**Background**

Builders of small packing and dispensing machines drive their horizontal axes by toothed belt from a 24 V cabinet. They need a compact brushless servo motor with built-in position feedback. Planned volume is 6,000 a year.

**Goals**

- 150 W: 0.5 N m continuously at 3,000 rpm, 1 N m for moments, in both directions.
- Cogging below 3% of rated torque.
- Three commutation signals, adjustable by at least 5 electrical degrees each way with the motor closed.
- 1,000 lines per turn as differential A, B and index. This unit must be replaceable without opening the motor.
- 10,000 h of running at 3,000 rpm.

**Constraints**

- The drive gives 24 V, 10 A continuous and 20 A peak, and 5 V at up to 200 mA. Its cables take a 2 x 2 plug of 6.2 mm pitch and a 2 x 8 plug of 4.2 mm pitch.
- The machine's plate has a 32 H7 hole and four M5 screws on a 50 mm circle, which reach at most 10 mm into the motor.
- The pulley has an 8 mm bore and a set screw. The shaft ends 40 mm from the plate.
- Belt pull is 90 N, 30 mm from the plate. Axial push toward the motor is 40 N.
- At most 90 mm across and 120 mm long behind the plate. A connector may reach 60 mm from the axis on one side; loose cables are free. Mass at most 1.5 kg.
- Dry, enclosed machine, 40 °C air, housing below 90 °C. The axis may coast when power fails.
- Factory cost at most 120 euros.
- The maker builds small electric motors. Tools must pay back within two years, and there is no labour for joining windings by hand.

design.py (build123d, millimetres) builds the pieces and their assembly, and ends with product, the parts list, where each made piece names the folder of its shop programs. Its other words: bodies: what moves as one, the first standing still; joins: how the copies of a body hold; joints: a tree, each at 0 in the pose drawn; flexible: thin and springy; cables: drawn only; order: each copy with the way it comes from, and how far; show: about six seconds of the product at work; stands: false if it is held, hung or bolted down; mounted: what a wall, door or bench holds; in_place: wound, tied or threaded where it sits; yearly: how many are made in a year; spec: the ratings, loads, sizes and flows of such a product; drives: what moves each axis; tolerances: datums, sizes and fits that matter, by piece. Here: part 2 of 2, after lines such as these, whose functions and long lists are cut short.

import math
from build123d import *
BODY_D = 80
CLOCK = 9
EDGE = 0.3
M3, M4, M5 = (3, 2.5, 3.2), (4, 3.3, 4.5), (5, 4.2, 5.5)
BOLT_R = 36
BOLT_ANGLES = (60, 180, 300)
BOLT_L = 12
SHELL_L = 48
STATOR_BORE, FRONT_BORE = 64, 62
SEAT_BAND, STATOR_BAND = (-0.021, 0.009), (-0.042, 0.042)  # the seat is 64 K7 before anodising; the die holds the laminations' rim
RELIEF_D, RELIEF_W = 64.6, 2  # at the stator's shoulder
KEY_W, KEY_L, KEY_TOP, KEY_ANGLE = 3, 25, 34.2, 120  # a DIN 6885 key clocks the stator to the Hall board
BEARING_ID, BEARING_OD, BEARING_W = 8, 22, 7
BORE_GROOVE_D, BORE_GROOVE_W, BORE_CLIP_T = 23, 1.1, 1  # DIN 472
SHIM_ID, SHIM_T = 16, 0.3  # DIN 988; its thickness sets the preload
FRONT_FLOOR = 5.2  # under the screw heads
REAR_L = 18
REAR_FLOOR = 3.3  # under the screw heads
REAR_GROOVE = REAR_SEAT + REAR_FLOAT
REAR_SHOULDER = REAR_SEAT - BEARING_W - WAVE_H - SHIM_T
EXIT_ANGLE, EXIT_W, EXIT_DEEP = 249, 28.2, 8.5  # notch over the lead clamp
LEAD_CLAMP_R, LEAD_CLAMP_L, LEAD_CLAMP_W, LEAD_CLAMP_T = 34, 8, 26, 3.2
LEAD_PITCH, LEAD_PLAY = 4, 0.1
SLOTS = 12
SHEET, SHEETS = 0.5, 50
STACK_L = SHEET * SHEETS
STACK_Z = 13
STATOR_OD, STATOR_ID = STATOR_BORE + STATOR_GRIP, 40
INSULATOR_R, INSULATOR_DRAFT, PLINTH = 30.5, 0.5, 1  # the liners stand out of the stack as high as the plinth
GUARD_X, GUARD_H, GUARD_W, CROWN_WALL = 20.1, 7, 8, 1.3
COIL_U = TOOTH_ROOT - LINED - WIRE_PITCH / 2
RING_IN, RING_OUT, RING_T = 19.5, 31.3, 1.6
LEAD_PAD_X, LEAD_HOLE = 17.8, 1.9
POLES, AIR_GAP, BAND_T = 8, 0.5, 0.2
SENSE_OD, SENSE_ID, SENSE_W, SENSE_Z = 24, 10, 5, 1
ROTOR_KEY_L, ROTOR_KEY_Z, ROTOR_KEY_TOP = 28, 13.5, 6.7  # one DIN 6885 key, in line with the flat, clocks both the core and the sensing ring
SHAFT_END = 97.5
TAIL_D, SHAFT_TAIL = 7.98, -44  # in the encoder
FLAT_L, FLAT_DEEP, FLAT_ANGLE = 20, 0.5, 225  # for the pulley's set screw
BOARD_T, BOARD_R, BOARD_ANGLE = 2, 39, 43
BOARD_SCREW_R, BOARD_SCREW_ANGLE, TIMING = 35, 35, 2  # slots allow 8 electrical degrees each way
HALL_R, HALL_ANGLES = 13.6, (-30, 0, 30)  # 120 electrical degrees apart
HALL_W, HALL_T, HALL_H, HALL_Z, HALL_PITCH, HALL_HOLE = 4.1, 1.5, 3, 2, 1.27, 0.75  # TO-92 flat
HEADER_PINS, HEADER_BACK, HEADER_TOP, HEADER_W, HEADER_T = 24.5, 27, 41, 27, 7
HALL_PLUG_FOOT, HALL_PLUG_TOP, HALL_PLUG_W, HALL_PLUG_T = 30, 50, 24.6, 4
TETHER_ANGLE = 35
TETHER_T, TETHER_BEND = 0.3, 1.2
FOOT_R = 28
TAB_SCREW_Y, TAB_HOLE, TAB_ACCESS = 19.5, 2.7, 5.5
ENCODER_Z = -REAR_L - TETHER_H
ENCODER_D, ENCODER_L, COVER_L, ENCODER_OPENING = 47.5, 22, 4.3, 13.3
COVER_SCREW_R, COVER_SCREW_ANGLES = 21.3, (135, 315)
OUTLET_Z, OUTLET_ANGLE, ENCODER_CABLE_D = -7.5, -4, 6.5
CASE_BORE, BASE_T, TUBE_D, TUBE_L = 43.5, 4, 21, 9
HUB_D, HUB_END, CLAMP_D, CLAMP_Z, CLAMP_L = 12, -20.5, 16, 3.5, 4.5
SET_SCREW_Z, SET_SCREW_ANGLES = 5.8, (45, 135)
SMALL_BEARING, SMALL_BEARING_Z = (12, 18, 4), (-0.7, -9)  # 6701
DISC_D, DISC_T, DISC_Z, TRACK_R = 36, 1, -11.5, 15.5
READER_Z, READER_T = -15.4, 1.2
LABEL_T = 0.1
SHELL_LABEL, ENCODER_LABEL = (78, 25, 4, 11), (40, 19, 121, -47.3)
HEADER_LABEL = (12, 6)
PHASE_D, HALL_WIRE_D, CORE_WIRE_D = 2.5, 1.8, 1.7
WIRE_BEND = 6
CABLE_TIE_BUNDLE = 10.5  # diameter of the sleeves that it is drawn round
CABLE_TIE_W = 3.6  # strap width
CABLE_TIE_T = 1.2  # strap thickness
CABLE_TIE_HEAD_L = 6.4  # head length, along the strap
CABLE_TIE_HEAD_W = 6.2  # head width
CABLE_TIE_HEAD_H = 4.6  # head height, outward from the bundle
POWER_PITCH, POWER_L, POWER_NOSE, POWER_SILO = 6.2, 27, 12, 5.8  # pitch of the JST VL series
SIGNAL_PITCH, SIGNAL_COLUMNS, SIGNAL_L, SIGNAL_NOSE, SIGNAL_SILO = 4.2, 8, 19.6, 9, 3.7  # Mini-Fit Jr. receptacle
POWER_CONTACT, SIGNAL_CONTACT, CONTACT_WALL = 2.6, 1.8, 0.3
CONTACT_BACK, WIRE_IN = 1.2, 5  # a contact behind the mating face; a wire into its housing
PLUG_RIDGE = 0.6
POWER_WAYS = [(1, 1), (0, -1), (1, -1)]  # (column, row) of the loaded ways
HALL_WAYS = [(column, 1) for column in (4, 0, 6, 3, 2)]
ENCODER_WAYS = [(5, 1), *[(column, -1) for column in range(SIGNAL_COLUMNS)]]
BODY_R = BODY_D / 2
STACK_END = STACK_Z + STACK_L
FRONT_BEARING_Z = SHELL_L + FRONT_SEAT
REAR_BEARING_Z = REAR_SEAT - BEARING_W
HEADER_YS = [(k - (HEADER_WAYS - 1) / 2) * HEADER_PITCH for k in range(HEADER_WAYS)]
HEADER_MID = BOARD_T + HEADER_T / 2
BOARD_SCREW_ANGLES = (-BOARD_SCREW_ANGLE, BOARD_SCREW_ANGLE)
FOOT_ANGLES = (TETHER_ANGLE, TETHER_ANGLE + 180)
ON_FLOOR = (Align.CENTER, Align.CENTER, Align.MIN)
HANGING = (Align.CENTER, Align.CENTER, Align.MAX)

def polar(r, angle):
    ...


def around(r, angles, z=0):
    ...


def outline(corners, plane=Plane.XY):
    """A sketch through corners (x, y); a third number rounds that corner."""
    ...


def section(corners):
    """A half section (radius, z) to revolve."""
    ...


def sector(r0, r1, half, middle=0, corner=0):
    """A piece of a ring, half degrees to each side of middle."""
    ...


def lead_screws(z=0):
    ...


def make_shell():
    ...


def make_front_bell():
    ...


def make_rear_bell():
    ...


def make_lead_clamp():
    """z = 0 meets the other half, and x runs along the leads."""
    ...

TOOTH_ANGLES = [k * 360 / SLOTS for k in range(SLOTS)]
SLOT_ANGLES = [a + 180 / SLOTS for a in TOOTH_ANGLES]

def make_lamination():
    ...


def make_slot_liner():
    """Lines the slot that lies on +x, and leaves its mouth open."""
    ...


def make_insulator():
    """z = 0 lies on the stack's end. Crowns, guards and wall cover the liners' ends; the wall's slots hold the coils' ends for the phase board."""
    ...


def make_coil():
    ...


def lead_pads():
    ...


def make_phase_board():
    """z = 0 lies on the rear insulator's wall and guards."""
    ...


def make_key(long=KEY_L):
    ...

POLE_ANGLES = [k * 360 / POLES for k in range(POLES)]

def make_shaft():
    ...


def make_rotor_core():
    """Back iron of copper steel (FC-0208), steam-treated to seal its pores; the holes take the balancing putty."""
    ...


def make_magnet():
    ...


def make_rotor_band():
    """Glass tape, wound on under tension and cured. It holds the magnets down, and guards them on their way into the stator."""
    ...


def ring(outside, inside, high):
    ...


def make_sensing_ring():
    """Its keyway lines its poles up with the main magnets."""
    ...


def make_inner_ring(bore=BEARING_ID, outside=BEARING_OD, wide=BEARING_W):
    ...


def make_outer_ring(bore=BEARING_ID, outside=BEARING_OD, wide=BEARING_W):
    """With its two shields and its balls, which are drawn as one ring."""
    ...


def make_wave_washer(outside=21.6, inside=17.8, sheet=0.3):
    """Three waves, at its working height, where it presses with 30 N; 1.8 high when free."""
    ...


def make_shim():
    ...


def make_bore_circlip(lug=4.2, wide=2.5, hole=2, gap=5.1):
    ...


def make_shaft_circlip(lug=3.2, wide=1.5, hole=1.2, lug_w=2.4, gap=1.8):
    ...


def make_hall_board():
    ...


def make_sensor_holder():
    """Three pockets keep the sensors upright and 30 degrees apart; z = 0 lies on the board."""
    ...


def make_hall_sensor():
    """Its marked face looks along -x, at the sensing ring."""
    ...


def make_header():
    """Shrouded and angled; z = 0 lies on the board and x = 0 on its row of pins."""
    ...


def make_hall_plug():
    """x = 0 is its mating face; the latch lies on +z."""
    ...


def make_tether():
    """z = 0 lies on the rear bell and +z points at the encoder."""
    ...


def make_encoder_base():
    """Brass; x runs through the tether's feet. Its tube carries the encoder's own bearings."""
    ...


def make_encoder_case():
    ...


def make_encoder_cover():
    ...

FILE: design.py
def make_encoder_hub():
    front, flange = CLAMP_Z + CLAMP_L, DISC_Z + DISC_T
    with BuildPart() as hub:
        revolve(section([
            (BEARING_ID / 2, HUB_END), (HUB_D / 2, HUB_END), (HUB_D / 2, flange), (CLAMP_D / 2, flange), (CLAMP_D / 2, flange + 1), (HUB_D / 2, flange + 1), (HUB_D / 2, CLAMP_Z),
            (CLAMP_D / 2, CLAMP_Z), (CLAMP_D / 2, front), (BEARING_ID / 2 + EDGE, front), (BEARING_ID / 2, front - EDGE)]), Axis.Z)
        with Locations(*[at * Rot(0, 90, 0) for at in around(0, SET_SCREW_ANGLES, SET_SCREW_Z)]):
            Cylinder(M3[0] / 2, CLAMP_D, align=ON_FLOOR, mode=Mode.SUBTRACT)
    return hub.part


def make_encoder_disc():
    """Glass, 1000 lines and an index."""
    return ring(DISC_D, HUB_D, DISC_T)


def make_encoder_lamp():
    """LED and lens over the disc's track."""
    with BuildPart() as lamp:
        Box(7, 9, 4.5, align=HANGING)
        with Locations((0, 0, -3.2)):
            Sphere(2.8)
    return lamp.part


def make_encoder_board():
    """Ring board with its masked detector, line driver and the socket of the cable."""
    with BuildPart() as board:
        add(ring(CASE_BORE, CLAMP_D, READER_T))
        with Locations(*around(COVER_SCREW_R, COVER_SCREW_ANGLES)):
            Hole(2.1)
        with Locations(*around(TRACK_R, [180], READER_T)):
            Box(6, 8, DISC_Z - READER_Z - READER_T - EDGE, align=ON_FLOOR)
        with Locations(*around(TRACK_R - 1.5, (70, 250))):
            Box(6, 10, 1.7, align=HANGING)
        with Locations(*around(DISC_D / 2 + 0.6, [OUTLET_ANGLE], READER_T)):
            Box(2.2, 11, -BASE_T - READER_Z - READER_T - 0.1, align=(Align.MIN, Align.CENTER, Align.MIN))
    return board.part


# Plugs and ties


def way_xy(columns, pitch, column, row):
    return (column - (columns - 1) / 2) * pitch, row * pitch / 2


def plug_housing(columns, pitch, long, nose, silos, contact, round_contacts):
    """A two-row crimp housing: z = 0 is the mating face, the wires leave toward -z and the latch lies on -y."""
    wide, high = columns * pitch + 0.29 * pitch, 2.29 * pitch
    with BuildPart() as plug:
        with Locations((0, 0, -nose)):
            Box(wide, high, long - nose, align=HANGING)
        fillet(plug.edges().filter_by(Axis.Z), 0.1 * pitch)
        if round_contacts:
            with BuildSketch(Plane.XY.offset(-nose)):  # collar behind the silos
                RectangleRounded(wide + 2 * PLUG_RIDGE, high + PLUG_RIDGE, 0.2 * pitch)
            extrude(amount=-0.4 * pitch)
        with BuildSketch(Plane.XY.offset(-long)):  # finger ridge at the wires' end
            RectangleRounded(wide + 2 * PLUG_RIDGE, high + 2 * PLUG_RIDGE, 0.1 * pitch)
        extrude(amount=2 * PLUG_RIDGE)
        extrude(silos, amount=nose, dir=(0, 0, -1))
        side = -high / 2
        latch = [(side + 0.5, -nose - 1), (side - 1.6, -nose - 1), (side - 1.6, -0.5 * nose), (side - 0.3, -0.5 * nose), (side - 1.8, -0.25 * nose), (side - 3.2, -0.25 * nose, 0.5),
                 (side - 3.2, -nose - 4), (side - 4.6, 2 - long, 0.5), (side - 2.8, 2 - long, 0.5), (side - 1.6, -nose - 3.5), (side + 0.5, -nose - 3.5)]
        extrude(outline(latch, Plane.YZ), amount=0.6 * pitch, both=True)
        with GridLocations(pitch, pitch, columns, 2):
            if round_contacts:
                Cylinder(contact / 2, long, align=HANGING, mode=Mode.SUBTRACT)
                Cylinder(0.28 * POWER_SILO, nose / 2, align=HANGING, mode=Mode.SUBTRACT)
                Cone(0.28 * POWER_SILO, 0.38 * POWER_SILO, 0.8, align=HANGING, mode=Mode.SUBTRACT)
            else:
                Box(contact, contact, long, align=HANGING, mode=Mode.SUBTRACT)
                Box(0.68 * SIGNAL_SILO, 0.68 * SIGNAL_SILO, nose / 2, align=HANGING, mode=Mode.SUBTRACT)
            with Locations((0, 0, -long)):
                Box(0.8 * pitch, 0.8 * pitch, WIRE_IN, align=ON_FLOOR, mode=Mode.SUBTRACT)
    return plug.part


def make_power_plug():
    """A square corner on two of its round silos keys it."""
    with BuildSketch() as silos:
        with GridLocations(POWER_PITCH, POWER_PITCH, 2, 2):
            RectangleRounded(POWER_SILO, POWER_SILO, 0.4 * POWER_SILO)
        with Locations(*[way_xy(2, POWER_PITCH, 0, row) for row in (-1, 1)]):
            Rectangle(POWER_SILO / 2, POWER_SILO / 2, align=(Align.MAX, Align.MIN))
    return plug_housing(2, POWER_PITCH, POWER_L, POWER_NOSE, silos.sketch, POWER_CONTACT, True)


def make_signal_plug():
    """Silos with two cut corners alternate in pairs with square ones, and key it."""
    half, cut = SIGNAL_SILO / 2, 0.2 * SIGNAL_SILO
    square = outline([(x, y, 0.1 * SIGNAL_SILO) for x, y in ((-half, -half), (half, -half), (half, half), (-half, half))])
    keyed = outline([(-half, -half), (half, -half), (half, half - cut), (half - cut, half), (cut - half, half), (-half, half - cut)])
    with BuildSketch() as silos:
        for column in range(SIGNAL_COLUMNS):
            for row in (-1, 1):
                with Locations(way_xy(SIGNAL_COLUMNS, SIGNAL_PITCH, column, row)):
                    add(keyed if (column % 4 in (1, 2)) == (row > 0) else square)
    return plug_housing(SIGNAL_COLUMNS, SIGNAL_PITCH, SIGNAL_L, SIGNAL_NOSE, silos.sketch, SIGNAL_CONTACT, False)


def make_power_contact():
    """A socket; its crimp and its lance are left out."""
    with BuildPart() as contact:
        Cylinder(POWER_CONTACT / 2, POWER_L - WIRE_IN - CONTACT_BACK, align=HANGING)
        Cylinder(POWER_CONTACT / 2 - CONTACT_WALL, POWER_NOSE, align=HANGING, mode=Mode.SUBTRACT)
    return contact.part


def make_signal_contact():
    """A socket; its crimp and its lance are left out."""
    mouth = SIGNAL_CONTACT - 2 * CONTACT_WALL
    with BuildPart() as contact:
        Box(SIGNAL_CONTACT, SIGNAL_CONTACT, SIGNAL_L - WIRE_IN - CONTACT_BACK, align=HANGING)
        Box(mouth, mouth, SIGNAL_NOSE, align=HANGING, mode=Mode.SUBTRACT)
    return contact.part


def make_cable_tie():
    r = CABLE_TIE_BUNDLE / 2
    with BuildPart() as tie:
        with Locations((-r - CABLE_TIE_T / 2, 0, -r - CABLE_TIE_HEAD_H / 2)):
            Box(CABLE_TIE_HEAD_L, CABLE_TIE_HEAD_W, CABLE_TIE_HEAD_H)
            fillet(tie.edges().filter_by(Axis.Z), CABLE_TIE_HEAD_L / 5)
            fillet(tie.faces().sort_by(Axis.Z)[0].edges(), CABLE_TIE_T / 3)
            Box(CABLE_TIE_T * 2, CABLE_TIE_W + 0.6, CABLE_TIE_HEAD_H, mode=Mode.SUBTRACT)  # the slot for the tail
            Box(CABLE_TIE_T, CABLE_TIE_W, CABLE_TIE_HEAD_H)  # the tail, cut flush
        with BuildSketch(Plane.XZ):  # the strap leaves the head sideways and comes back down into it
            Circle(r + CABLE_TIE_T)
            with Locations((-(r + CABLE_TIE_T) / 2, -(r + CABLE_TIE_T) / 2)):
                Rectangle(r + CABLE_TIE_T, r + CABLE_TIE_T)
            Circle(r, mode=Mode.SUBTRACT)
            with Locations((-r / 2, -r / 2)):
                Rectangle(r, r, mode=Mode.SUBTRACT)
        extrude(amount=CABLE_TIE_W / 2, both=True)
    return tie.part


def make_label(d, long, wide):
    """A blank self-adhesive label round a barrel of diameter d, its middle on +x."""
    half = math.degrees(long / d)
    with BuildPart() as label:
        extrude(sector(d / 2, d / 2 + LABEL_T, half), amount=wide, dir=(0, 0, 1))
        fillet(label.edges().filter_by(GeomType.LINE).filter_by(lambda e: e.length < 2 * LABEL_T), 1.5)
    return label.part


def make_header_label():
    with BuildPart() as label:
        with BuildSketch():
            RectangleRounded(*HEADER_LABEL, EDGE)
        extrude(amount=LABEL_T)
    return label.part


# Screws: z = 0 bears on the work


def shank(d, long):
    return section([(0, 0), (d / 2, 0), (d / 2, 0.12 * d - long), (0.38 * d, -long), (0, -long)])


def cap_screw(d, long, head, key):
    with BuildPart() as screw:
        revolve(section([(0, 0), (head / 2, 0), (head / 2, 0.9 * d), (head / 2 - 0.1 * d, d), (0, d)]), Axis.Z)
        revolve(shank(d, long), Axis.Z)
        with BuildSketch(Plane.XY.offset(d)):
            RegularPolygon(key / 2, 6, major_radius=False)
        extrude(amount=-0.55 * d, mode=Mode.SUBTRACT)
    return screw.part


def pan_screw(d, long, head, high):
    with BuildPart() as screw:
        revolve(section([(0, 0), (head / 2, 0), (head / 2, high, 0.6 * high), (0, high)]), Axis.Z)
        revolve(shank(d, long), Axis.Z)
        for plane in (Plane.XZ, Plane.YZ):  # cross recess
            extrude(outline([(-0.55 * d, high), (-0.12 * d, 0.3 * high), (0.12 * d, 0.3 * high), (0.55 * d, high)], plane), amount=0.11 * d, both=True, mode=Mode.SUBTRACT)
    return screw.part


def button_screw(long, d=3, head=5.7, high=1.65, key=2):
    with BuildPart() as screw:
        with BuildSketch(Plane.XZ):
            with BuildLine():
                Polyline((0.2 * head, high), (0, high), (0, 0), (head / 2, 0), (head / 2, 0.15 * high))
                RadiusArc((head / 2, 0.15 * high), (0.2 * head, high), -0.55 * head)
            make_face()
        revolve(axis=Axis.Z)
        revolve(shank(d, long), Axis.Z)
        with BuildSketch(Plane.XY.offset(high)):
            RegularPolygon(key / 2, 6, major_radius=False)
        extrude(amount=-0.65 * high, mode=Mode.SUBTRACT)
    return screw.part


def make_set_screw(d=3, long=4, key=1.5):
    with BuildPart() as screw:
        revolve(shank(d, long), Axis.Z)
        with BuildSketch():
            RegularPolygon(key / 2, 6, major_radius=False)
        extrude(amount=-1.56, mode=Mode.SUBTRACT)
    return screw.part


# Places: the motor lies on its side, its shaft along +x

MOTOR = Plane((0, 0, BODY_R), (0, *polar(1, 90 - CLOCK)), (1, 0, 0)).location
FLIP = Rot(180, 0, 0)


def at(z, angle=0, r=0):
    return MOTOR * Rot(0, 0, angle) * Pos(r, 0, z)


def aimed(point, way, toward):
    """A place at point, z along way, x as near toward as it can be."""
    z = Vector(way).normalized()
    return Plane(point, Vector(toward) - z * z.dot(Vector(toward)), z).location


def stance(point, turn, tilt, roll):
    return Pos(*point) * Rot(0, 0, turn) * Rot(0, 90 - tilt, 0) * Rot(0, 0, roll)


BOARD = at(0) * FLIP
TETHER = at(-REAR_L, TETHER_ANGLE) * FLIP
PHASE_BOARD = at(STACK_Z - GUARD_H) * FLIP
LEAD_CLAMP = at(-LEAD_CLAMP_T, EXIT_ANGLE, LEAD_CLAMP_R)
HALL_PLUG = BOARD * Pos(HALL_PLUG_FOOT, 0, HEADER_MID)
POWER_PLUG = stance((-62, 90, 33), 220, 50, 125)
SIGNAL_PLUG = stance((-44, 63, 20), 205, 35, 75)

# The sleeves' middle lines, (point, direction); each has a tie near both ends
POWER_RUN = [
    ((14, 52, 59), (0.8, 0.5, 0.1)), ((38, 65, 55), (0.85, 0.5, -0.25)), ((66, 84, 34), (0.35, 0.6, -0.7)), ((58, 99, 9), (-0.8, 0.3, -0.35)),
    ((24, 103, 7), (-1, 0, 0)), ((0, 106, 7), (-1, 0.2, 0)), ((-18, 111, 7), (-1, 0.3, 0))]
POWER_TAIL, POWER_BREAKOUT = ((-30, 118, 7), (-1, 0.6, 0)), ((-33, 106, 7), (-1, -0.55, 0))
SIGNAL_RUN = [((-11, 22, 93), (0.55, 0.75, 0.3)), ((1, 42, 83), (0.3, 0.6, -0.7)), ((2, 58, 56), (-0.2, 0.15, -1)), ((-13, 56, 33), (-0.7, -0.05, -0.7))]
HALL_ENTRY, HALL_LAY, HALL_LAY_STEP = (0.2, 0.9, 0.3), -30, 26  # the Hall wires' way into the sleeve, and their angles round the encoder's cable


def on_run(run, end, toward):
    """A tie's place, just inside that end of a sleeve, with its head turned toward that side."""
    point, way = run[end]
    return aimed(Vector(point) + Vector(way).normalized() * (3 if end == 0 else -3), way, toward) * Rot(0, 0, -130) * Rot(90, 0, 0)


if __name__ == "__main__":
    lamination, insulator, coil, magnet, hall_sensor = make_lamination(), make_insulator(), make_coil(), make_magnet(), make_hall_sensor()
    inner_ring, outer_ring = make_inner_ring(), make_outer_ring()
    small_inner, small_outer = make_inner_ring(*SMALL_BEARING), make_outer_ring(*SMALL_BEARING)
    bell_screw, cover_screw, set_screw = cap_screw(4, BOLT_L, 7, 3), cap_screw(1.6, 6, 3, 1.5), make_set_screw()
    board_screw, clamp_screw, foot_screw, tab_screw = button_screw(8), button_screw(12), pan_screw(4, 6, 8, 3.1), pan_screw(2.5, 4, 5, 2.1)
    slot_liner, lead_clamp, bore_circlip = make_slot_liner(), make_lead_clamp(), make_bore_circlip()
    tie, power_contact, signal_contact = make_cable_tie(), make_power_contact(), make_signal_contact()
    assembly = Compound(children=[
        at(0) * make_shell(),  # Shell-1
        at(SHELL_L) * make_front_bell(),  # Front bell-1
        at(0) * make_rear_bell(),  # Rear bell-1
        *[at(SHELL_L + FRONT_FLOOR, a, BOLT_R) * bell_screw for a in BOLT_ANGLES],  # Bell screw
        *[at(-REAR_FLOOR, a, BOLT_R) * FLIP * bell_screw for a in BOLT_ANGLES],  # Bell screw
        LEAD_CLAMP * lead_clamp,  # Lead clamp-1
        LEAD_CLAMP * FLIP * lead_clamp,  # Lead clamp-2
        *[MOTOR * place * FLIP * clamp_screw for place in lead_screws(-2 * LEAD_CLAMP_T)],  # Clamp screw
        *[at(STACK_Z + k * SHEET) * lamination for k in range(SHEETS)],  # Lamination
        *[at(STACK_Z - PLINTH, a) * slot_liner for a in SLOT_ANGLES],  # Slot liner
        at(STACK_END) * insulator,  # Insulator-1
        at(STACK_Z) * FLIP * insulator,  # Insulator-2
        *[at(STACK_Z, a, COIL_U) * coil for a in TOOTH_ANGLES],  # Coil
        PHASE_BOARD * make_phase_board(),  # Phase board-1
        at(STACK_Z + STACK_L / 2, KEY_ANGLE, KEY_TOP) * make_key(),  # Stator key-1
        at(0) * make_shaft(),  # Shaft-1
        at(ROTOR_KEY_Z, FLAT_ANGLE, ROTOR_KEY_TOP) * make_key(ROTOR_KEY_L),  # Rotor key-1
        at(STACK_Z) * make_rotor_core(),  # Rotor core-1
        *[at(STACK_Z, a) * magnet for a in POLE_ANGLES],  # Magnet
        at(STACK_Z) * make_rotor_band(),  # Rotor band-1
        at(SENSE_Z) * make_sensing_ring(),  # Sensing ring-1
        *[at(z) * inner_ring for z in (FRONT_BEARING_Z, REAR_BEARING_Z)],  # Bearing inner ring
        *[at(z) * outer_ring for z in (FRONT_BEARING_Z, REAR_BEARING_Z)],  # Bearing outer ring
        *[at(z - BORE_CLIP_T) * bore_circlip for z in (FRONT_BEARING_Z, REAR_GROOVE + BORE_GROOVE_W)],  # Bore circlip
        at(FRONT_BEARING_Z + BEARING_W) * make_shaft_circlip(),  # Shaft circlip-1
        at(REAR_SHOULDER) * make_shim(),  # Shim-1
        at(REAR_SHOULDER + SHIM_T) * make_wave_washer(),  # Wave washer-1
        BOARD * make_hall_board(),  # Hall board-1
        at(0) * make_sensor_holder(),  # Sensor holder-1
        *[at(HALL_Z, a, HALL_R) * hall_sensor for a in HALL_ANGLES],  # Hall sensor
        BOARD * Pos(HEADER_PINS, 0, BOARD_T) * make_header(),  # Hall header-1
        HALL_PLUG * make_hall_plug(),  # Hall plug-1
        *[at(-BOARD_T, a, BOARD_SCREW_R) * FLIP * board_screw for a in BOARD_SCREW_ANGLES],  # Board screw
        TETHER * make_tether(),  # Tether-1
        *[at(-REAR_L - TETHER_T, a, FOOT_R) * FLIP * foot_screw for a in FOOT_ANGLES],  # Foot screw
        *[at(ENCODER_Z + TETHER_T, a + 90, TAB_SCREW_Y) * tab_screw for a in FOOT_ANGLES],  # Tab screw
        at(ENCODER_Z, TETHER_ANGLE) * make_encoder_base(),  # Encoder base-1
        at(ENCODER_Z) * make_encoder_case(),  # Encoder case-1
        at(ENCODER_Z - ENCODER_L) * make_encoder_cover(),  # Encoder cover-1
        *[at(ENCODER_Z - ENCODER_L + COVER_L - 1.2, a, COVER_SCREW_R) * FLIP * cover_screw for a in COVER_SCREW_ANGLES],  # Cover screw
        at(ENCODER_Z + READER_Z) * make_encoder_board(),  # Encoder board-1
        at(ENCODER_Z - BASE_T, 180, TRACK_R) * make_encoder_lamp(),  # Encoder lamp-1
        *[at(ENCODER_Z + z) * small_outer for z in SMALL_BEARING_Z],  # Encoder outer ring
        *[at(ENCODER_Z + z) * small_inner for z in SMALL_BEARING_Z],  # Encoder inner ring
        at(ENCODER_Z, TETHER_ANGLE) * make_encoder_hub(),  # Encoder hub-1
        at(ENCODER_Z + DISC_Z) * make_encoder_disc(),  # Encoder disc-1
        *[at(ENCODER_Z + SET_SCREW_Z, TETHER_ANGLE + a, TAIL_D / 2 + 4) * Rot(0, 90, 0) * set_screw for a in SET_SCREW_ANGLES],  # Set screw
        at(SHELL_LABEL[3], SHELL_LABEL[2]) * make_label(BODY_D, *SHELL_LABEL[:2]),  # Motor label-1
        at(ENCODER_LABEL[3], ENCODER_LABEL[2]) * make_label(ENCODER_D, *ENCODER_LABEL[:2]),  # Encoder label-1
        BOARD * Pos(HEADER_TOP - EDGE - HEADER_LABEL[0] / 2, -HEADER_W / 2, HEADER_MID) * Rot(90, 0, 0) * make_header_label(),  # Header label-1
        POWER_PLUG * make_power_plug(),  # Power plug-1
        *[POWER_PLUG * Pos(*way_xy(2, POWER_PITCH, *way), -CONTACT_BACK) * power_contact for way in POWER_WAYS],  # Power contact
        SIGNAL_PLUG * make_signal_plug(),  # Signal plug-1
        *[SIGNAL_PLUG * Pos(*way_xy(SIGNAL_COLUMNS, SIGNAL_PITCH, *way), -CONTACT_BACK) * signal_contact for way in HALL_WAYS + ENCODER_WAYS],  # Signal contact
        on_run(POWER_RUN, 0, (0.2, -0.6, -1)) * tie,  # Cable tie-1
        on_run(POWER_RUN, -1, (0, -1, 0.6)) * tie,  # Cable tie-2
        on_run(SIGNAL_RUN, 0, (-0.4, -0.4, 1)) * tie,  # Cable tie-3
        on_run(SIGNAL_RUN, -1, (0.8, -0.3, -0.6)) * tie,  # Cable tie-4
    ])


def copies(name, count):
    return [f"{name}-{k + 1}" for k in range(count)]


def spot(place, point=(0, 0, 0), way=(0, 0, 1)):
    """A point and a direction of a placed piece, in the product's frame."""
    p = (place * Pos(*point)).position
    return p, (place * Pos(*point) * Pos(*way)).position - p


def cable(d, finish, *stops):
    return {"d": d, "finish": finish, "through": [["frame", [round(v, 2) for v in p], [round(v, 3) for v in Vector(way).normalized()]] for p, way in stops]}


def inside(run, r, angle):
    """A wire's way through a sleeve, r off its middle."""
    return [(Vector(spot(aimed(p, way, (0, 1, 0) if run is POWER_RUN else (1, -0.5, 0)), (*polar(r, angle), 0))[0]), way) for p, way in run]


def phase_lead(k, finish):
    """From its hole in the phase board, through the clamp and the sleeve, to the power plug."""
    side, along, (x, y) = k - 1, (1, 0, 0), way_xy(2, POWER_PITCH, *POWER_WAYS[k])
    bend = STACK_Z - GUARD_H - RING_T + LEAD_CLAMP_T
    return cable(
        PHASE_D, finish, spot(PHASE_BOARD * lead_pads()[k], (0, 0, RING_T)),
        *[spot(LEAD_CLAMP, (r - LEAD_CLAMP_R, side * LEAD_PITCH, 0), along) for r in (LEAD_PAD_X + bend, LEAD_CLAMP_R, BODY_R + 1)],
        (Vector(-4, 56, 30) + Vector(0, -2.8, 1) * side, (0.1, 0.1, 1)), *inside(POWER_RUN, 1.6, 120 * (k + 1)),
        (Vector(POWER_BREAKOUT[0]) + Vector(0.5, -0.85, 0.3) * side * PHASE_D, POWER_BREAKOUT[1]),
        spot(POWER_PLUG, (x, y, -POWER_L - 1)), spot(POWER_PLUG, (x, y, WIRE_IN - POWER_L)))


def signal_way(column, row):
    """A wire's quarter turn from the sleeve's end into its way of the signal plug."""
    x, y = way_xy(SIGNAL_COLUMNS, SIGNAL_PITCH, column, row)
    mouth, way = spot(SIGNAL_PLUG, (x, y, -SIGNAL_L))
    aside = Vector(SIGNAL_RUN[-1][0]) - mouth
    aside = (aside - way * way.dot(aside)).normalized()
    return (mouth + (aside - way) * WIRE_BEND, -aside), (mouth, way), spot(SIGNAL_PLUG, (x, y, WIRE_IN - SIGNAL_L))


def hall_wire(way, finish, column, row):
    out, run = HALL_PLUG_TOP - HALL_PLUG_FOOT, inside(SIGNAL_RUN, 4, HALL_LAY + HALL_LAY_STEP * (way - 4))
    return cable(HALL_WIRE_D, finish, spot(HALL_PLUG, (out - 5, HEADER_YS[way], 0), (1, 0, 0)), spot(HALL_PLUG, (out, HEADER_YS[way], 0), (1, 0, 0)),
                 (run[0][0], HALL_ENTRY), *run[1:], *signal_way(column, row))


def encoder_core(k, finish, column, row):
    return cable(CORE_WIRE_D, finish, *inside(SIGNAL_RUN, 2.3 if k else 0, 45 * k), *signal_way(column, row))


OUTLET = at(ENCODER_Z + OUTLET_Z, OUTLET_ANGLE)
ENCODER = "hollow-shaft optical encoder, 8 mm bore, 1000 lines, differential A, B and index, 5 V 100 mA"
LAMINATIONS, COILS, MAGNETS, SENSORS = copies("Lamination", SHEETS), copies("Coil", SLOTS), copies("Magnet", POLES), copies("Hall sensor", 3)
LINERS = copies("Slot liner", SLOTS)
POWER = "crimp plug 2x2, 6.2 mm pitch, keyed, with latch and socket contacts, 600 V 20 A"
SIGNAL = "crimp plug 2x8, 4.2 mm pitch, keyed, with latch and socket contacts, 6 A"
ENCODER_FIXED = ["Encoder base-1", "Encoder case-1", "Encoder cover-1", "Encoder board-1", "Encoder lamp-1", *copies("Encoder outer ring", 2), *copies("Cover screw", 2)]
ENCODER_TURNING = ["Encoder hub-1", "Encoder disc-1", *copies("Encoder inner ring", 2)]
FRONT, REAR = [1, 0, 0], [-1, 0, 0]


def outward(angle):
    return list(spot(at(0, angle), way=(1, 0, 0))[1])


def put(names, way, travel):
    return {"put": [names] if isinstance(names, str) else names, "from": way, "travel": travel}


def female(d, pitch, start, end):
    return {"male": False, "d": d, "pitch": pitch, "from": list(start), "to": list(end)}


product = {
    "name": "Brushless servo motor with encoder",
    "yearly": 6000,
    "pieces": {
        "Shell": {"folder": "shell", "material": "aluminium 6061-T6", "finish": "#16181a anodised"},
        "Front bell": {"folder": "front_bell", "material": "aluminium A380", "finish": "bright aluminium"},
        "Rear bell": {"folder": "rear_bell", "material": "aluminium A380", "finish": "#7d726e cast aluminium"},
        "Lead clamp": {"folder": "lead_clamp", "material": "PA6-GF30 V0", "finish": "black plastic"},
        "Lamination": {"folder": "lamination", "material": "electrical steel M400-50A", "finish": "steel"},
        "Slot liner": {"folder": "slot_liner", "material": "PET", "finish": "white plastic"},
        "Insulator": {"folder": "insulator", "material": "PA6-GF30 V0", "finish": "black plastic"},
        "Coil": {"folder": "coil", "material": "copper", "finish": "copper"},
        "Phase board": {"folder": "phase_board", "material": "FR4", "finish": "green plastic"},
        "Shaft": {"folder": "shaft", "material": "alloy steel 42CrMo4", "finish": "blackened steel"},
        "Rotor core": {"folder": "rotor_core", "material": "sintered steel", "finish": "blackened steel"},
        "Hall board": {"folder": "hall_board", "material": "FR4", "finish": "#1b4f8a plastic"},
        "Sensor holder": {"folder": "sensor_holder", "material": "PBT-GF30 V0", "finish": "white plastic"},
        "Tether": {"folder": "tether", "material": "stainless spring steel 301", "finish": "stainless steel"},
        "Magnet": {"bought": "arc magnet, bore R16.3, crown R9, 3 x 25, 38.5 degrees, neodymium N45SH, magnetised parallel, poles alternating", "material": "neodymium", "finish": "nickel", "grams": 5.8},
        "Rotor band": {"bought": "banding tape 25 x 0.2, glass fibre in epoxy, class F", "material": "glass-fibre laminate", "finish": "#c9c08a plastic", "grams": 1.1},
        "Sensing ring": {"bought": "ring magnet 24 x 10 x 5 with keyway, bonded ferrite, 8 poles on its rim, a north pole over the keyway", "material": "ferrite", "finish": "dark grey plastic", "grams": 6.6},
        "Rotor key": {"bought": "parallel key DIN6885 A 3 x 3 x 28, steel C45", "material": "steel C45", "finish": "steel", "grams": 1.9},
        "Stator key": {"bought": "parallel key DIN6885 A 3 x 3 x 25, steel C45", "material": "steel C45", "finish": "steel", "grams": 1.7},
        "Bearing inner ring": {"bought": "BEARING 608"},  # ordered as 608-2Z/C3
        "Bearing outer ring": {"bought": "BEARING 608"},
        "Bore circlip": {"bought": "bore circlip DIN 472 22 x 1, groove 23 x 1.1", "material": "spring steel", "finish": "blackened spring steel", "grams": 1.012},
        "Shaft circlip": {"bought": "shaft circlip DIN 471 8 x 0.8, groove 7.6 x 0.9", "material": "spring steel", "finish": "blackened spring steel", "grams": 0.235, "flexible": True},
        "Wave washer": {"bought": "wave spring washer for bearing 608, 21.6 x 17.8 x 0.3, 1.8 free, 30 N at 1.2", "material": "spring steel", "finish": "bright steel", "grams": 0.277, "flexible": True},
        "Shim": {"bought": "shim ring 16 x 22 x 0.3, steel, DIN 988", "material": "spring steel", "finish": "bright steel", "grams": 0.4},
        "Hall sensor": {"bought": "Hall latch DRV5013, TO-92 flat, open drain, 5 V 3 mA", "material": "epoxy", "finish": "black plastic", "grams": 0.1},
        "Hall header": {"bought": "shrouded header 1x8, 3 mm pitch, angled, keyed, 5 A", "material": "PA6-GF30 V0", "finish": "black plastic", "grams": 2.5},
        "Hall plug": {"bought": "crimp plug 1x8, 3 mm pitch, keyed, with latch, 5 A", "material": "PA6 V0", "finish": "black plastic", "grams": 2.5},
        "Power plug": {"bought": POWER, "material": "PA6 V0", "finish": "#e8e4d8 plastic", "grams": 4.5},
        "Power contact": {"bought": POWER, "material": "brass C260", "finish": "brass", "grams": 0.6},
        "Signal plug": {"bought": SIGNAL, "material": "PA6 V0", "finish": "black plastic", "grams": 4.5},
        "Signal contact": {"bought": SIGNAL, "material": "brass C260", "finish": "brass", "grams": 0.2},
        "Cable tie": {"bought": "nylon cable tie 3.6 x 140, 180 N, drawn round a bundle of 10.5", "material": "pa66", "finish": "natural white nylon", "grams": 0.71},
        "Motor label": {"bought": "self-adhesive polyester label 78 x 25", "material": "PET", "finish": "white plastic", "grams": 0.27, "flexible": True},
        "Encoder label": {"bought": "self-adhesive polyester label 40 x 19", "material": "PET", "finish": "white plastic", "grams": 0.1, "flexible": True},
        "Header label": {"bought": "self-adhesive polyester label 12 x 6", "material": "PET", "finish": "white plastic", "grams": 0.01, "flexible": True},
        "Encoder base": {"bought": ENCODER, "material": "brass C360", "finish": "brass", "grams": 72,
                         "threads": [female(2.5, 0.45, (0, y, 0), (0, y, -BASE_T)) for y in (-TAB_SCREW_Y, TAB_SCREW_Y)]},
        "Encoder case": {"bought": ENCODER, "material": "PPS-GF40", "finish": "#4a464b plastic", "grams": 8,
                         "threads": [female(1.6, 0.35, (*polar(COVER_SCREW_R, a), COVER_L - ENCODER_L), (*polar(COVER_SCREW_R, a), COVER_L - ENCODER_L + 6)) for a in COVER_SCREW_ANGLES]},
        "Encoder cover": {"bought": ENCODER, "material": "PPS-GF40", "finish": "#4a464b plastic", "grams": 6},
        "Encoder board": {"bought": ENCODER, "material": "FR4", "finish": "green plastic", "grams": 4},
        "Encoder lamp": {"bought": ENCODER, "material": "PC", "finish": "black plastic", "grams": 0.4},
        "Encoder outer ring": {"bought": ENCODER, "material": "bearing steel 100Cr6", "finish": "steel", "grams": 2},
        "Encoder inner ring": {"bought": ENCODER, "material": "bearing steel 100Cr6", "finish": "steel", "grams": 1},
        "Encoder hub": {"bought": ENCODER, "material": "brass C360", "finish": "brass", "grams": 19,
                        "threads": [female(3, 0.5, (*polar(CLAMP_D / 2, a), SET_SCREW_Z), (*polar(BEARING_ID / 2, a), SET_SCREW_Z)) for a in SET_SCREW_ANGLES]},
        "Encoder disc": {"bought": ENCODER, "material": "glass", "finish": "clear", "grams": 2.3},
        "Bell screw": {"bought": "ISO4762 M4x12", "finish": "#c8cc30 zinc"},  # plated, and sealed with yellow locking lacquer
        "Board screw": {"bought": "ISO7380 M3x8", "finish": "#c8cc30 zinc"},  # sealed likewise once the board is timed
        "Clamp screw": {"bought": "ISO7380 M3x12"},
        "Foot screw": {"bought": "ISO7045 M4x6"},
        "Tab screw": {"bought": "ISO7045 M2.5x4"},
        "Cover screw": {"bought": ENCODER, "material": "steel", "finish": "blackened steel", "grams": 0.2},
        "Set screw": {"bought": "ISO4026 M3x4"},
    },
    "bodies": {
        "frame": ["Shell-1"],
        "rotor": ["Shaft-1", "Rotor key-1", "Rotor core-1", *MAGNETS, "Rotor band-1", "Sensing ring-1", *copies("Bearing inner ring", 2), "Shaft circlip-1", *ENCODER_TURNING, *copies("Set screw", 2)],
    },
    "joins": [
        *[[a, b, "glue"] for a, b in zip(LAMINATIONS, LAMINATIONS[1:])],  # bonding varnish
        *[[a, "Shell-1", "press"] for a in LAMINATIONS[:-round(RELIEF_W / SHEET)]],  # shrink fit, as far as the relief
        ["Stator key-1", "Shell-1", "glue"],  # wicking retaining compound
        *[[a, LAMINATIONS[SHEETS // 2], "glue"] for a in LINERS],  # impregnating varnish
        ["Insulator-1", LAMINATIONS[-1], "glue"], ["Insulator-2", LAMINATIONS[0], "glue"],  # impregnating varnish
        *[[c, "Insulator-1", "linked"] for c in COILS],
        *[[c, "Phase board-1", "solder"] for c in COILS],
        ["Rotor core-1", "Shaft-1", "glue"],  # anaerobic retaining compound for 175 C, on the seat and the key
        *[[m, other, "glue"] for m in MAGNETS for other in ("Rotor core-1", "Rotor band-1")],
        ["Sensing ring-1", "Shaft-1", "glue"],
        *[[b, "Shaft-1", "press"] for b in copies("Bearing inner ring", 2)],
        ["Bore circlip-1", "Front bell-1", "snap"], ["Bore circlip-2", "Rear bell-1", "snap"], ["Shaft circlip-1", "Shaft-1", "snap"],
        ["Sensor holder-1", "Hall board-1", "glue"],
        *[[s, "Sensor holder-1", "glue"] for s in SENSORS],
        *[[s, "Hall board-1", "solder"] for s in (*SENSORS, "Hall header-1")],
        ["Hall plug-1", "Hall header-1", "snap"],
        *[[s, host, "glue"] for name, host in (("Clamp screw", "Shell-1"), ("Foot screw", "Rear bell-1"), ("Tab screw", "Encoder base-1"), ("Set screw", "Encoder hub-1")) for s in copies(name, 2)],  # removable thread locker
        ["Motor label-1", "Shell-1", "glue"], ["Encoder label-1", "Encoder case-1", "glue"], ["Header label-1", "Hall header-1", "glue"],
    ],
    "joints": [{"name": "shaft", "type": "hinge", "on": "frame", "moves": "rotor", "at": [0, 0, BODY_R], "axis": FRONT}],
    # 4 coils of 10 turns a phase in star give 0.051 N m/A when hot: 0.5 N m at 10 A, 1 N m at 20 A; 3000 rpm under load takes 20 of the 24 V
    "drives": [{"joint": "shaft", "by": ["Coil-1", "Magnet-1"], "rated": 0.5, "peak": 1, "speed": 3000 * 6, "brake": False}],

    # Motor rail: 24 V, 10 A, 20 A peak, from the drive's three-phase bridge, by the power plug and three 1.5 mm2 leads to the phase board,
    # which feeds Coil-10 (U, black), Coil-9 (V, white) and Coil-8 (W, red), links every third coil and closes the star.
    # Turning clockwise, seen from the output end, U, V, W and the sensors A, B, C (green, yellow, orange) follow in that order; A is high while U is above V.
    # Logic rail: 5 V, 0.15 A, from the drive, by the signal plug: five wires to the Hall board (5 V, 0 V, three sensors to the drive's
    # commutation inputs), and the encoder's cable (5 V, 0 V, A, B and index in pairs to the drive's counter, screen).
    # There is no brake. The drive stands in a cabinet of its own, with the fuse, the current limit and the stop circuit.
    "cables": [
        phase_lead(0, "black rubber"), phase_lead(1, "white plastic"), phase_lead(2, "red plastic"),
        cable(CABLE_TIE_BUNDLE, "#262626 fabric", *POWER_RUN, POWER_TAIL),  # both braided sleeves are drawn as solid cables round their wires
        *[hall_wire(k + 2, f"{colour} plastic", *way) for k, (colour, way) in enumerate(zip(("green", "yellow", "orange", "black", "red"), HALL_WAYS))],
        cable(ENCODER_CABLE_D, "#2c2c30 rubber", spot(OUTLET, (DISC_D / 2 + 2.8, 0, 0), (1, 0, 0)), spot(OUTLET, (ENCODER_D / 2 + 2, 0, 0), (1, 0, 0)), ((-24, 12, 82), (0.45, 0.3, 0.85)), SIGNAL_RUN[0]),
        *[encoder_core(k, f"{colour} plastic", *way) for k, (colour, way) in enumerate(zip(
            ("grey", "yellow", "red", "black", "green", "white", "red", "brown", "blue"), ENCODER_WAYS))],
        cable(CABLE_TIE_BUNDLE, "#262626 fabric", *SIGNAL_RUN),
    ],
    "order": [
        {"group": "stator", "steps": [
            {"put": [LAMINATIONS[0]]}, *[put(name, FRONT, 5) for name in LAMINATIONS[1:]],
            put(LINERS, FRONT, 35), put("Insulator-1", FRONT, 20), put("Insulator-2", REAR, 20),
            *[{"put": [name], "in_place": "wound"} for name in COILS],
            put("Phase board-1", REAR, 10), put("Stator key-1", outward(KEY_ANGLE), 10)]},
        {"group": "rotor", "steps": [
            {"put": ["Shaft-1"]}, put("Rotor key-1", outward(FLAT_ANGLE), 10), put("Rotor core-1", REAR, 90),
            *[put(name, outward(a), 15) for name, a in zip(MAGNETS, POLE_ANGLES)],
            {"put": ["Rotor band-1"], "in_place": "wound"}, put("Sensing ring-1", REAR, 55)]},
        {"group": "front end", "steps": [
            {"put": ["Front bell-1"]}, put(["Bearing outer ring-1", "Bearing inner ring-1"], REAR, 15), put("Bore circlip-1", REAR, 10),
            put("@rotor", REAR, 60), put("Shaft circlip-1", FRONT, 45)]},
        {"group": "board", "steps": [
            {"put": ["Hall board-1"]}, put("Sensor holder-1", FRONT, 10), put(SENSORS, FRONT, 15), put("Hall header-1", REAR, 10),
            put("Header label-1", outward(90), 5)]},
        {"group": "rear end", "steps": [
            {"put": ["Rear bell-1"]}, put("Shim-1", FRONT, 25), put("Wave washer-1", FRONT, 25),
            put(["Bearing outer ring-2", "Bearing inner ring-2"], FRONT, 25), put("Bore circlip-2", FRONT, 15)]},
        {"group": "encoder", "steps": [
            {"put": [*ENCODER_FIXED, *ENCODER_TURNING]}, put("Tether-1", FRONT, 15), put(copies("Tab screw", 2), FRONT, 15)]},
        {"put": ["Shell-1"]},
        put("@stator", REAR, 50),
        put("Lead clamp-1", REAR, 10), put("Lead clamp-2", REAR, 10), put(copies("Clamp screw", 2), REAR, 20),  # the leads are laid in between the halves
        put("@board", REAR, 20),
        put(copies("Board screw", 2), REAR, 15),
        put("@rear end", REAR, 30),
        put(copies("Bell screw", 6)[3:], REAR, 30),
        # The shaft's tail runs in the rear bearing 12 mm before the magnets reach the stack; a tube through the bell backs the inner ring for the last 8
        put("@front end", FRONT, 100),
        put(copies("Bell screw", 3), FRONT, 20),
        put("@encoder", REAR, 30),
        put(copies("Foot screw", 2), REAR, 40),
        *[put(name, outward(TETHER_ANGLE + a), 40) for name, a in zip(copies("Set screw", 2), SET_SCREW_ANGLES)],
        put("Hall plug-1", outward(0), 20),
        put(["Power plug-1", *copies("Power contact", len(POWER_WAYS))], [0, 0, 1], 30),  # the crimped wires are pushed into both housings
        put(["Signal plug-1", *copies("Signal contact", len(HALL_WAYS + ENCODER_WAYS))], REAR, 30),
        {"put": copies("Cable tie", 4), "in_place": "tied"},
        put("Motor label-1", outward(SHELL_LABEL[2]), 20), put("Encoder label-1", outward(ENCODER_LABEL[2]), 15),
    ],
    "show": [{"move": {"shaft": 90}, "seconds": 1}, {"move": {"shaft": -90}, "seconds": 1}, {"move": {"shaft": 1440}, "seconds": 4, "steady": True}],
    "tolerances": {
        "Shell": {"features": [{"at": [STATOR_BORE / 2, 0, STACK_Z + STACK_L / 2], "size": list(SEAT_BAND)}]},
        "Lamination": {"features": [{"at": [STATOR_OD / 2, 0, SHEET / 2], "size": list(STATOR_BAND)}]},
    },
    "stands": False,
    "mounted": ["Front bell-1"],
    "spec": {
        "grams": 1300,
        "volts": 24, "watts": 150,
        "mates": [["Front bell-1", "PCD 50"]],
        "loads": [{"joint": "shaft", "newton_metres": 1}, {"on": "Shaft-1", "newtons": 90, "way": [0, 0, -1], "at": [SHAFT_END - FLAT_L / 2, 0, BODY_R]},
                  {"on": "Shaft-1", "newtons": 40, "way": REAR, "at": [SHAFT_END, 0, BODY_R]}],
    },
}
